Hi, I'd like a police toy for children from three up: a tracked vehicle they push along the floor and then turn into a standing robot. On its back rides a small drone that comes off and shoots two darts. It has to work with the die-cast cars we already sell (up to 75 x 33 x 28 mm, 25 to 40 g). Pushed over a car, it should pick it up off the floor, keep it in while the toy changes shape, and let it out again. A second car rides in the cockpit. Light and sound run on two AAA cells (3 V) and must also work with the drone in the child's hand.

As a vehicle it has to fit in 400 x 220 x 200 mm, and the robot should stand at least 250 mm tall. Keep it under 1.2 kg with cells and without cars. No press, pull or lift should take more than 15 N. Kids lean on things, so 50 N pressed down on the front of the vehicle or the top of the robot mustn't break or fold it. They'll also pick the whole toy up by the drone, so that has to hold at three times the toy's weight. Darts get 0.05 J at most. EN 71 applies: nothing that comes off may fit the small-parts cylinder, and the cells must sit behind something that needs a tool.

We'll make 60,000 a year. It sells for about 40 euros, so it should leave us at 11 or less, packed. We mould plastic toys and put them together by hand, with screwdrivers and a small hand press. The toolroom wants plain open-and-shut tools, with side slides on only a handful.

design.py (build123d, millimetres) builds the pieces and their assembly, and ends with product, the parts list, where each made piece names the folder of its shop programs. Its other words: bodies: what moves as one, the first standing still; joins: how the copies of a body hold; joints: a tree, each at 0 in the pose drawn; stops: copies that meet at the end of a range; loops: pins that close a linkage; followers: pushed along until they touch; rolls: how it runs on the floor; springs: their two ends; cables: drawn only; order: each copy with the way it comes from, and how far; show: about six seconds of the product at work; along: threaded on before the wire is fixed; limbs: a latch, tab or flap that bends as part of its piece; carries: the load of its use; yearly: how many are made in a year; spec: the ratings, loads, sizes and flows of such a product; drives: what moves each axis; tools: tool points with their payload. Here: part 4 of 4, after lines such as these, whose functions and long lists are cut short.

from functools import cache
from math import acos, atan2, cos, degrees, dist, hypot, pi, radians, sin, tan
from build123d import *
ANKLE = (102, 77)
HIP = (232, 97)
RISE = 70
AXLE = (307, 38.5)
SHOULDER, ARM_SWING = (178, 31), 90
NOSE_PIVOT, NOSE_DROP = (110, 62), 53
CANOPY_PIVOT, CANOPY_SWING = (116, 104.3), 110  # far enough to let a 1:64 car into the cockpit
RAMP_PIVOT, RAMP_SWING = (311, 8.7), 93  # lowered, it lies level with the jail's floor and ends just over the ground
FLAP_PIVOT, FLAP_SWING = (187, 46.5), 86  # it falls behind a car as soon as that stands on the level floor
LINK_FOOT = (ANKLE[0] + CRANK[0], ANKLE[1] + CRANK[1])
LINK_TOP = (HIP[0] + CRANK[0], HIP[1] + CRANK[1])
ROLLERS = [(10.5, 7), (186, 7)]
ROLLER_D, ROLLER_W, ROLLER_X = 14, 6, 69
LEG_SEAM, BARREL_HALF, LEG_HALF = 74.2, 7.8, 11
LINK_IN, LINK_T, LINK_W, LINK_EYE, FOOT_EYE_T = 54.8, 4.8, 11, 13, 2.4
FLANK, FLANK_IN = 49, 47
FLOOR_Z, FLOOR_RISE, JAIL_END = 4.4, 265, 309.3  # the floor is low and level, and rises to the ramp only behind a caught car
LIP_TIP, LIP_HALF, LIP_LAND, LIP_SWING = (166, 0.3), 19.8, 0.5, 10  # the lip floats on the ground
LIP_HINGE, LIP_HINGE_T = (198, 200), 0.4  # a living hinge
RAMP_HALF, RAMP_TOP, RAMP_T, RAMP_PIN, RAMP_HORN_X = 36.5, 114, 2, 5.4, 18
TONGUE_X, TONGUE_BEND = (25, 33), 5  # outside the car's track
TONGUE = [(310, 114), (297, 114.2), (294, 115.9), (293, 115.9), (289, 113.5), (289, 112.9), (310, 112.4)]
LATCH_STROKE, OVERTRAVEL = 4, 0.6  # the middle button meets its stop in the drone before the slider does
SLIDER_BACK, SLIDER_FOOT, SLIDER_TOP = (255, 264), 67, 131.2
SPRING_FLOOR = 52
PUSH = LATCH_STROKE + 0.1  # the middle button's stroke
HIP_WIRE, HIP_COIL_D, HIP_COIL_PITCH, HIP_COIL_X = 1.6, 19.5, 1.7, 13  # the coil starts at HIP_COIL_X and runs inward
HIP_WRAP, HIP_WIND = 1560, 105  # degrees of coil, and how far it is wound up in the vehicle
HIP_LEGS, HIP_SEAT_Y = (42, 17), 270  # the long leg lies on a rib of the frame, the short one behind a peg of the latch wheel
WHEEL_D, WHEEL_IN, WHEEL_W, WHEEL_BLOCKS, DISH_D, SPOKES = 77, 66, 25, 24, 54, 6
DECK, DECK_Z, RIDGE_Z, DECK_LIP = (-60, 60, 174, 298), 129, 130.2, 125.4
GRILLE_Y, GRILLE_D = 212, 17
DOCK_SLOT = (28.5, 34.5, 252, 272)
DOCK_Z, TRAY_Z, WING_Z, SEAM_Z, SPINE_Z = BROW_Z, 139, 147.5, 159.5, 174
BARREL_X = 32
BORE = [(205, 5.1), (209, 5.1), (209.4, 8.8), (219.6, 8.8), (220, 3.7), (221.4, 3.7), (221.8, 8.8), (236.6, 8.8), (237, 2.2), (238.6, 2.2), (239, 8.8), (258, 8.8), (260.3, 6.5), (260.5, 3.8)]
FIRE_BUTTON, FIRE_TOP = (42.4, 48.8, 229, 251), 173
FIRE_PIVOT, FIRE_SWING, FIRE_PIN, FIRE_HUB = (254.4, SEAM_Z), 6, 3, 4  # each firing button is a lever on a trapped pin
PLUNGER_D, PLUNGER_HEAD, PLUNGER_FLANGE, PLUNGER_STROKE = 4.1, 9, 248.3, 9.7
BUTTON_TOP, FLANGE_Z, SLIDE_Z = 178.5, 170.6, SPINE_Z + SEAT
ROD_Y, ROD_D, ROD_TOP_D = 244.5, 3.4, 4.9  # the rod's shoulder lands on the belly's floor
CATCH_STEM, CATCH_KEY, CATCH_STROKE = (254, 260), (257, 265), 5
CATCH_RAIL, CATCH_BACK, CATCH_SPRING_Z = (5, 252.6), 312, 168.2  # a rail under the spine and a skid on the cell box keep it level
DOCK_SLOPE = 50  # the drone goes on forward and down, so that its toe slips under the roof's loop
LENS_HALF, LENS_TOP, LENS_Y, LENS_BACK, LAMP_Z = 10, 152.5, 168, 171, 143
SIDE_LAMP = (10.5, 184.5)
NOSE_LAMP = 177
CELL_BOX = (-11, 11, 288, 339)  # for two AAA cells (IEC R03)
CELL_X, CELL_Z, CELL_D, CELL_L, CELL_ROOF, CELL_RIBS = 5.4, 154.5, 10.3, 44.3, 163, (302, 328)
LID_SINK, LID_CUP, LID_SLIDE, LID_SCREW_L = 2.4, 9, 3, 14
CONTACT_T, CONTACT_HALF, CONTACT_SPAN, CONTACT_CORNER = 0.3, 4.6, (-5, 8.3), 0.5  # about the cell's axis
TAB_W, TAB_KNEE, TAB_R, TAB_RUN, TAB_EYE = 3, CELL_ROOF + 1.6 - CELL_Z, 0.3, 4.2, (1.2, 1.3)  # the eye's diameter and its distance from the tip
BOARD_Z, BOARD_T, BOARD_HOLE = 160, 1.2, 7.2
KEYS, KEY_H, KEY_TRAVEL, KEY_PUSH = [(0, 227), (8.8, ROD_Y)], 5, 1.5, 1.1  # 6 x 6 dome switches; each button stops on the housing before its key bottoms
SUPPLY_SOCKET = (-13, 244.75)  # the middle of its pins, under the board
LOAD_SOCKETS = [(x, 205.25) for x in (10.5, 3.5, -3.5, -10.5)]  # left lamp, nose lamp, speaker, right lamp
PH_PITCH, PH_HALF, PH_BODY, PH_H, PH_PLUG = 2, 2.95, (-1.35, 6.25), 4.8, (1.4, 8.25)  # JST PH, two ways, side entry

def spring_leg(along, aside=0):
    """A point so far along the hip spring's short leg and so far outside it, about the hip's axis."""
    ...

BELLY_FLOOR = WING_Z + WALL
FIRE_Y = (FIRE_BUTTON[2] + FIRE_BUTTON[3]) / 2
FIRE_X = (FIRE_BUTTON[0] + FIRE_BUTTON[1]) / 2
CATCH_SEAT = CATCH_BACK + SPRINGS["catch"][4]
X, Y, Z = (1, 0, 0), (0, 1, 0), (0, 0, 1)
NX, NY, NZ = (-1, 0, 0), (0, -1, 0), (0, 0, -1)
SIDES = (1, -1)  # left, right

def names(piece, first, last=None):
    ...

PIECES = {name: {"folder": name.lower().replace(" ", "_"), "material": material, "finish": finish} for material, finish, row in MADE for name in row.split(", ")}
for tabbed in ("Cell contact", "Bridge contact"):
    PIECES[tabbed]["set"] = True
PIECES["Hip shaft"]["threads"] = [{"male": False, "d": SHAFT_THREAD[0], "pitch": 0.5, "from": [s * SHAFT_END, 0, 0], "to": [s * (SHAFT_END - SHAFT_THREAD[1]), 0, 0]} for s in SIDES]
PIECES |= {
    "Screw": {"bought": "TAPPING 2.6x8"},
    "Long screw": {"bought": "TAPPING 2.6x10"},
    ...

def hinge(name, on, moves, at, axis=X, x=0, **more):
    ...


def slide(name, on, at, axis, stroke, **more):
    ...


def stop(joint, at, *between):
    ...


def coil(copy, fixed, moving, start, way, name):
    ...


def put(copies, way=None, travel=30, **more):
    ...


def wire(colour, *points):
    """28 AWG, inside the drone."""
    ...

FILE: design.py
UNLOCKED, STANDING = {"middle button": PUSH}, {"middle button": PUSH, "left ankle": RISE}
UNDOCK = (0, round(cos(radians(DOCK_SLOPE)), 4), round(sin(radians(DOCK_SLOPE)), 4))
UNCLIPPED = {"left ramp catch": TONGUE_BEND, "right ramp catch": TONGUE_BEND}
bodies, joins, joints, stops, followers, springs, vehicle = {}, [], [], [], [], [], []
for k, (s, side) in enumerate(zip(SIDES, ("Left", "Right")), 1):
    low, out, inward = side.lower(), (s, 0, 0), (-s, 0, 0)
    inner, outer, leg, arm, flank, trigger = (f"{side} {part}-1" for part in ("pod inner", "pod outer", "leg inner", "arm", "body", "fire button"))
    pins, pod_screws, cover_screws = names("Roller pin", 2 * k - 1, 2 * k) + [f"Ankle pin-{k}"], names("Screw", 4 * k - 3, 4 * k), names("Washer screw", 3 * k - 2, 3 * k)
    bodies |= {
        f"{low} foot": [inner, outer, f"{side} pod cover-1", *pins, *pod_screws, *cover_screws, f"Washer screw-{6 + k}"],
        f"{low} link": [f"Link-{k}"],
        f"{low} toe roller": [f"Roller-{2 * k - 1}"],
        f"{low} heel roller": [f"Roller-{2 * k}"],
        f"{low} wheel": [f"Wheel-{k}"],
        f"{low} arm": [arm, f"Shoulder cap-{k}", f"Screw-{12 + k}"],
        f"{low} trigger": [trigger],
        f"{low} plunger": [f"Plunger-{k}"],
        f"{low} dart": [f"Dart-{k}"],
    }
    joins += [[f"Key switch-{k}", "Board-1", "solder"], [f"Side window-{k}", flank, "glue"]]
    joints += [
        hinge(f"{low} link", f"{low} foot", f"{low} link", LINK_FOOT, x=s * (LINK_IN + LINK_T / 2), range=[0, RISE], after=UNLOCKED),
        hinge(f"{low} toe roller", f"{low} foot", f"{low} toe roller", ROLLERS[0], x=s * ROLLER_X),
        hinge(f"{low} heel roller", f"{low} foot", f"{low} heel roller", ROLLERS[1], x=s * ROLLER_X),
        hinge(f"{low} wheel", "torso", f"{low} wheel", AXLE, x=s * (WHEEL_IN + WHEEL_W / 2)),
        hinge(f"{low} shoulder", "torso", f"{low} arm", SHOULDER, x=s * (FLANK - 1), range=[0, ARM_SWING], after=STANDING, holds_by=[f"Wave washer-{k}", f"Shoulder cap-{k}"]),
        hinge(f"{low} trigger", "drone", f"{low} trigger", FIRE_PIVOT, x=s * FIRE_BUTTON[0], range=[0, FIRE_SWING]),
        slide(f"{low} dart", "drone", [s * BARREL_X, BORE[4][0], SEAM_Z], NY, 40, after={f"{low} trigger": FIRE_SWING}, comes_out=True, holds_by=[trigger, f"Dart-{k}"]),
        slide(f"{low} plunger", "drone", [s * BARREL_X, PLUNGER_FLANGE, SEAM_Z], NY, PLUNGER_STROKE - 0.15),
    ]
    stops += [
        stop("hip", 0, leg, flank), stop("hip", RISE, leg, flank),
        stop(f"{low} shoulder", 0, arm, flank), stop(f"{low} shoulder", ARM_SWING, arm, flank),
        stop(f"{low} trigger", 0, trigger, "Drone top-1"), stop(f"{low} trigger", FIRE_SWING, trigger, "Drone belly-1"),
    ]
    followers += [{"joint": f"{low} plunger", "between": [f"Plunger-{k}", f"Dart-{k}"], "toward": 1}]
    springs += [
        coil(f"Trigger spring-{k}", "drone", f"{low} trigger", [s * FIRE_X, FIRE_Y, BELLY_FLOOR], Z, "trigger"),
        coil(f"Launch spring-{k}", "drone", f"{low} plunger", [s * BARREL_X, BORE[-1][0], SEAM_Z], NY, "launch"),
        {"copy": f"{side} hip spring-1", "from": ["torso", [s * HIP_COIL_X, HIP[0] + HIP_LEGS[0], HIP[1] - HIP_COIL_D / 2]],
         "to": ["legs", [s * (HIP_COIL_X - HIP_COIL_PITCH * HIP_WRAP / 360), *[a + b for a, b in zip(HIP, spring_leg(HIP_LEGS[1]))]]]},
    ]
    vehicle += [
        {"group": f"{low} track", "steps": [put(outer), put(f"{side} pod cover-1", out), put(cover_screws, inward, 40)]},
        {"group": f"{low} leg", "steps": [put(f"{side} leg outer-1"), put(leg, inward), put(names("Screw", 7 + 2 * k, 8 + 2 * k), inward, 50)]},
        {"group": f"{low} limb", "steps": [put(inner), put(f"Link-{k}", inward), put(f"Washer screw-{6 + k}", inward), put(pins, out), put(names("Roller", 2 * k - 1, 2 * k), out),
                                         put(f"@{low} leg", out, 60), put(f"@{low} track", out, 50), put(pod_screws, inward, 50)]},
        {"group": f"{low} side", "steps": [put(flank), put(f"Side window-{k}", out), put(arm, out, 60), put(f"Wave washer-{k}", inward, 60), put(f"Shoulder cap-{k}", inward, 60), put(f"Screw-{12 + k}", inward, 60)]},
    ]

bodies |= {
    "legs": ["Hip shaft-1", "Latch wheel-1", *[f"{s} leg {h}-1" for s in ("Left", "Right") for h in ("inner", "outer")], *names("Screw", 9, 12), *names("Shaft screw", 1, 2)],
    "torso": ["Left body-1", "Right body-1", "Frame-1", "Scoop-1", "Cockpit-1", "Bonnet panel-1", "Roof-1", "Latch spring-1", *names("Wheel cover", 1, 2), *names("Pivot bush", 1, 2),
              "Left hip spring-1", "Right hip spring-1", *names("Side window", 1, 2), *names("Long screw", 9, 12),
              *names("Wave washer", 1, 2), *names("Screw", 15, 25), *names("Long screw", 1, 4), *names("Washer screw", 9, 12), *names("Nose screw", 1, 2)],
    "latch": ["Latch slider-1", "Mode button-1"],
    "nose": ["Nose-1"], "canopy": ["Canopy-1"], "flap": ["Flap-1"], "ramp": ["Ramp-1"],
    "drone": ["Drone top-1", "Drone belly-1", "Wing plate-1", "Left light bar-1", "Right light bar-1", "Nose lens-1", "Drone canopy-1", "Battery lid-1", "Board-1", "Speaker-1", "Bridge contact-1",
              "Button spring-1", "Catch spring-1", *[c for piece in ("Trigger spring", "Launch spring", "Cell", "Cell contact", "Cell spring", "Key switch") for c in names(piece, 1, 2)],
              *names("LED", 1, 3), *names("Screw", 26, 30), "Lid screw-1", "Retainer-1", *names("Long screw", 5, 8), *names("Socket", 1, 5), *names("Plug", 1, 5)],
    "front button": ["Front button-1", "Key stem-1"], "middle button": ["Middle button-1"], "middle key": ["Key stem-2"], "dock catch": ["Dock catch-1", "Rear button-1"],
}
joins += [
    ["Mode button-1", "Latch slider-1", "rests"], ["Front button-1", "Key stem-1", "rests"], ["Retainer-1", "Lid screw-1", "press"],
    *[[c, "Hip shaft-1", "press"] for c in ("Latch wheel-1", "Left leg inner-1", "Right leg inner-1")],
    ["Rear button-1", "Dock catch-1", "glue"], ["Drone canopy-1", "Drone top-1", "glue"],  # solvent cement in the sockets
    ["Speaker-1", "Wing plate-1", "glue"], *[[c, "Wing plate-1", "glue"] for c in names("LED", 1, 3)],  # hot melt
    ["Cell spring-1", "Bridge contact-1", "solder"], ["Cell spring-2", "Cell contact-2", "solder"],
    *[join for k in range(1, 6) for join in ([f"Socket-{k}", "Board-1", "solder"], [f"Plug-{k}", f"Socket-{k}", "press"])],
]
joints = [
    hinge("left ankle", "left foot", "legs", ANKLE, x=LEG_SEAM, range=[0, RISE], after=UNLOCKED),
    hinge("hip", "legs", "torso", HIP, NX, range=[0, RISE], after=UNLOCKED, holds_by=["Latch slider-1", "Latch wheel-1"]),
    hinge("right ankle", "legs", "right foot", ANKLE, NX, x=-LEG_SEAM, range=[0, RISE], after=UNLOCKED),
    slide("latch", "torso", [0, SLIDER_BACK[0], HIP[1]], NZ, LATCH_STROKE + OVERTRAVEL),
    hinge("nose", "torso", "nose", NOSE_PIVOT, range=[0, NOSE_DROP]),
    hinge("canopy", "torso", "canopy", CANOPY_PIVOT, range=[0, CANOPY_SWING], holds_by="hand"),
    hinge("flap", "torso", "flap", FLAP_PIVOT, range=[0, FLAP_SWING], holds_by="load"),
    hinge("ramp", "torso", "ramp", RAMP_PIVOT, NX, range=[0, RAMP_SWING], after=UNCLIPPED, holds_by=["Ramp-1", "Left body-1"]),
    slide("drone", "torso", [0, DOCK_SLOT[2], DECK_Z], UNDOCK, 40, after={"dock catch": CATCH_STROKE}, comes_out=True, holds_by=["Dock catch-1", "Roof-1"]),
    slide("front button", "drone", [*KEYS[0], FLANGE_Z], NZ, KEY_PUSH),
    slide("middle button", "drone", [0, ROD_Y, SEAM_Z], NZ, PUSH),
    slide("middle key", "drone", [*KEYS[1], BOARD_Z + KEY_H], NZ, KEY_TRAVEL),
    slide("dock catch", "drone", [0, CATCH_STEM[1], CATCH_SPRING_Z], Y, CATCH_STROKE),
] + joints
stops += [
    stop("canopy", 0, "Canopy-1", "Cockpit-1"), stop("canopy", CANOPY_SWING, "Canopy-1", "Bonnet panel-1"),
    stop("flap", 0, "Flap-1", "Scoop-1"), stop("flap", FLAP_SWING, "Flap-1", "Left body-1"),
    stop("ramp", 0, "Ramp-1", "Left body-1"), stop("ramp", RAMP_SWING, "Ramp-1", "Left body-1"),
    stop("front button", KEY_PUSH, "Front button-1", "Drone belly-1"),
    stop("latch", 0, "Mode button-1", "Roof-1"), stop("latch", LATCH_STROKE + OVERTRAVEL, "Latch slider-1", "Frame-1"),
    stop("middle button", 0, "Middle button-1", "Drone top-1"), stop("middle button", PUSH, "Middle button-1", "Drone belly-1"),
    stop("dock catch", 0, "Dock catch-1", "Drone top-1"), stop("dock catch", CATCH_STROKE, "Dock catch-1", "Drone top-1"),
]
followers += [
    {"joint": "latch", "between": ["Mode button-1", "Middle button-1"], "toward": -1},
    {"joint": "middle key", "between": ["Key stem-2", "Middle button-1"], "toward": -1},
    {"joint": "nose", "between": ["Nose-1", "Left pod inner-1"], "toward": 1},
]
springs += [
    coil("Latch spring-1", "torso", "latch", [0, HIP[0], SPRING_FLOOR], Z, "latch"),
    coil("Button spring-1", "drone", "middle button", [0, ROD_Y, BELLY_FLOOR], Z, "button"),
    coil("Catch spring-1", "drone", "dock catch", [0, CATCH_SEAT, CATCH_SPRING_Z], NY, "catch"),
]
vehicle += [
    # the hip springs go in slack; once the shaft is pressed through the wheel between the webs, it is turned until the bolt clicks in and keeps them wound
    {"group": "lock", "steps": [put("Latch slider-1"), put("Latch wheel-1", X, 40), put("Left hip spring-1", X), put("Right hip spring-1", NX)]},
    {"group": "core", "steps": [put("Cockpit-1"), put("Canopy-1", Z), put("Bonnet panel-1", Z), put(names("Washer screw", 11, 12), NZ, 40), put("Frame-1", NZ), put(names("Screw", 19, 21), NZ),
                                put("Latch spring-1", Z, 80), put("@lock", Z, 80), put("Hip shaft-1", X, 130)]},
    {"group": "jail", "steps": [put("Scoop-1"), put("Flap-1", Z, 50), put("Ramp-1", Y)]},
    put("@right side"), put("@core", X, 130), put("@jail", X, 110), put("@left side", X, 90), put(names("Long screw", 1, 4), NX, 70),
    put(names("Long screw", 9, 10), X), put(names("Long screw", 11, 12), NX),
    put("Nose-1", (0, -0.6, 0.8), 70),
]
for k, s in enumerate(SIDES, 1):
    out = (s, 0, 0)
    vehicle += [put(f"Pivot bush-{k}", out), put(f"Nose screw-{k}", out), put(f"@{('left', 'right')[k - 1]} limb", out, 70), put([f"Shaft screw-{k}", f"Washer screw-{8 + k}"], out, 50),
                put(f"Wheel-{k}", out), put(f"Wheel cover-{k}", out), put([f"Screw-{14 + k}", f"Screw-{16 + k}"], out)]
vehicle += [put("Mode button-1", Z), put("Roof-1", Z, 70), put(names("Screw", 22, 25), Z)]
order = [
    {"group": "vehicle", "steps": vehicle},
    {"group": "circuit", "steps": [put("Board-1"), put(["Key switch-1", "Key stem-1"], Z), put(["Key switch-2", "Key stem-2"], Z), put(names("Socket", 1, 5), NZ)]},
    {"group": "bridge", "steps": [put("Bridge contact-1"), put("Cell spring-1", NY)]},
    {"group": "minus", "steps": [put("Cell contact-2"), put("Cell spring-2", Y)]},
    {"group": "belly", "steps": [put("Drone belly-1"), put("Cell contact-1", NZ), put("@minus", NZ), put("@bridge", NZ)]},
    {"group": "wings", "steps": [put("Wing plate-1"), put(["Speaker-1", *names("LED", 1, 3)], Z), put(["Left light bar-1", "Right light bar-1"], Z), put(names("Screw", 28, 29), NZ)]},
    {"group": "lid", "steps": [put("Battery lid-1"), put("Retainer-1", Z)]},  # the retainer goes on over the lid's screw, once that is through the lid
    {"group": "catch", "steps": [put("Dock catch-1"), put("Catch spring-1", Y)]},  # both of its spring's seats are in the drone's top
    {"group": "drone", "steps": [
        put("Drone top-1"), put("Drone canopy-1", Z), put("Front button-1", NZ, 70), put("Middle button-1", NZ, 70), put("@circuit", NZ, 60), put(names("Screw", 26, 27), NZ, 50),
        put("@catch", NZ, 70), put("Rear button-1", Z),
        put(["Button spring-1", "Left fire button-1", "Right fire button-1"], NZ, 60), put(names("Trigger spring", 1, 2), NZ),
        {"group": "left ram", "steps": [put("Plunger-1"), put("Launch spring-1", Y)]}, put("@left ram", NZ),
        {"group": "right ram", "steps": [put("Plunger-2"), put("Launch spring-2", Y)]}, put("@right ram", NZ),
        # each plug goes in while the part that its leads come from lies beside the shell
        put("Plug-1", Y, 10), put("@belly", NZ, 60), put("Screw-30", NZ), put(names("Plug", 2, 5), path=[[0, -5.5, 0], [0, 0, -30]]), put("Nose lens-1", NZ), put("@wings", NZ, 50), put(names("Long screw", 5, 8), NZ),
        put(names("Cell", 1, 2), NZ), put("@lid", path=[[0, LID_SLIDE, 0], [0, 0, -20]]), put("Lid screw-1", NZ)]},
    put("@drone"),
    put("@vehicle", [-v for v in UNDOCK], 40, aside={c: [0, CATCH_STROKE, 0] for c in ("Dock catch-1", "Rear button-1")}),  # it is the drone that is set on the vehicle
    put(names("Dart", 1, 2), NY, 110),  # each dart's tail turns the sear down as it passes
]

# One rail: two AAA cells in series through the bridge contact, 3 V, 0.3 A at most; the chip sleeps between tunes, so there is no main switch.
# The cell contacts feed J1 through a plug; a resettable fuse (F1) and a MOSFET against reversed cells (Q2) follow.
# The chip drives the three LEDs (D1 to D3, 8 mA each) and, through a transistor, the speaker (LS1, 0.24 A peak); each has its own plug.
# Both key switches sit on the board. There are no motors, and no wire crosses a joint.
# The leads lie in loops: those of the cells are 100 long and the others 65, so that belly and wings can lie beside the open shell.
PLUG_Z, EYE = BOARD_Z - PH_H / 2, (CELL_BOX[2] + TAB_EYE[1] - TAB_R - TAB_RUN, CELL_Z + TAB_KNEE + TAB_R + CONTACT_T)
cables = []
for s, colour in zip(SIDES, ("red", "black")):
    way, lane = SUPPLY_SOCKET[0] + s * PH_PITCH / 2, -15.2 + s * 0.6
    across_to = [(CELL_X, 280, 163.5), (0, 277, 161), (-8, 278, 161.5)] if s > 0 else [(-8, 283, 166), (-13, 286, 165)]
    cables.append(wire(colour, (s * CELL_X, *EYE), *across_to, (lane, 288 - 3 * s, 163), (lane, 302, 162.5), (lane, 307, 158.5), (lane, 302, 154.5), (lane, 284, 154.5), (way, 266, PLUG_Z), (way, SUPPLY_SOCKET[1] + PH_PLUG[1], PLUG_Z)))
LOADS = [("yellow", [(SIDE_LAMP[0] - 4, SIDE_LAMP[1] - s * 1.25, LAMP_Z) for s in SIDES]), ("yellow", [(s * 1.25, NOSE_LAMP + 4, LAMP_Z) for s in SIDES]),
         ("white", [(s * 3.6, GRILLE_Y - 8.5, TRAY_Z + 2.3) for s in SIDES]), ("yellow", [(4 - SIDE_LAMP[0], SIDE_LAMP[1] + s * 1.25, LAMP_Z) for s in SIDES])]
for (middle, pins_y), (colour, ends) in zip(LOAD_SOCKETS, LOADS):
    for s, end in zip(SIDES, ends):
        x = middle + s * PH_PITCH / 2
        loop = [(x, pins_y - PH_PLUG[1], PLUG_Z), (x * 0.9, 191, 156.5), (x * 0.65, 180, 155), (x * 0.6, 176.5, 152), (x * 0.65, 180, 149)]
        back = [(x, 197, 148), (*end[:2], 144.5)] if colour == "white" else [(x * 0.8, 196, 149.5), (x * 0.8, 199.5, 146), (x * 0.6, 196, LAMP_Z), (end[0] * 0.7, end[1] + 3.5, LAMP_Z)]
        cables.append(wire("black" if s > 0 else colour, *loop, *back, end))

product = {
    "name": "Transforming police tank robot",
    "yearly": 60000,
    "pieces": PIECES,
    "bodies": bodies,
    "joins": joins,
    "joints": joints,
    "stops": stops,
    "loops": [{"between": [f"{side} link", "torso"], "at": [s * (LINK_IN + LINK_T / 2), *LINK_TOP], "axis": X} for s, side in zip(SIDES, ("left", "right"))],
    "followers": followers,
    "limbs": [{"name": name, "of": "Ramp-1", "box": [[x - 5, TONGUE[4][0] - 1, RAMP_TOP - 3], [x + 5, RAMP_PIVOT[0] - 3, RAMP_TOP + 3]],
               "at": [x, RAMP_PIVOT[0] - 3, RAMP_TOP - 1], "axis": X, "range": [0, TONGUE_BEND]} for name, s in zip(UNCLIPPED, SIDES) for x in [s * sum(TONGUE_X) / 2]]
    + [{"name": "scoop lip", "of": "Scoop-1", "box": [[-LIP_HALF - 0.5, LIP_TIP[0] - 1, 0], [LIP_HALF + 0.5, sum(LIP_HINGE) / 2, FLOOR_Z + 1]],
        "at": [0, sum(LIP_HINGE) / 2, FLOOR_Z - LIP_HINGE_T / 2], "axis": NX, "range": [0, LIP_SWING]}],
    "springs": springs,
    "rolls": {"along": NY, "wheels": [[f"{side} {what}", f"{piece}-{n}"] for k, side in enumerate(("left", "right"), 1) for what, piece, n in (("wheel", "Wheel", k), ("toe roller", "Roller", 2 * k - 1), ("heel roller", "Roller", 2 * k))]},
    "cables": cables,
    "order": order,
    "drives": [],  # every axis is moved by hand
    "tools": [{"on": "Scoop-1", "at": [0, (LIP_HINGE[1] + FLOOR_RISE) / 2, FLOOR_Z], "payload_kg": 0.04}],
    "carries": [{"on": ["Scoop-1"], "newtons": 0.4}],
    "spec": {"grams": 910, "volts": 3},
    "show": [
        {"move": {"roll": 120}, "seconds": 1},
        {"move": {"middle button": PUSH}, "seconds": 0.3},
        {"move": {"left ankle": RISE}, "seconds": 1.5},
        {"move": {"middle button": 0, "left shoulder": 45, "right shoulder": 45, "canopy": CANOPY_SWING}, "seconds": 1},
        {"light": True, "move": {"front button": KEY_PUSH, "left trigger": FIRE_SWING, "right trigger": FIRE_SWING, **UNCLIPPED}, "seconds": 0.4},
        {"move": {"left dart": 40, "right dart": 40}, "seconds": 0.4},
        {"move": {"ramp": RAMP_SWING, "left shoulder": 0, "right shoulder": 0}, "seconds": 1.2},
    ],
}
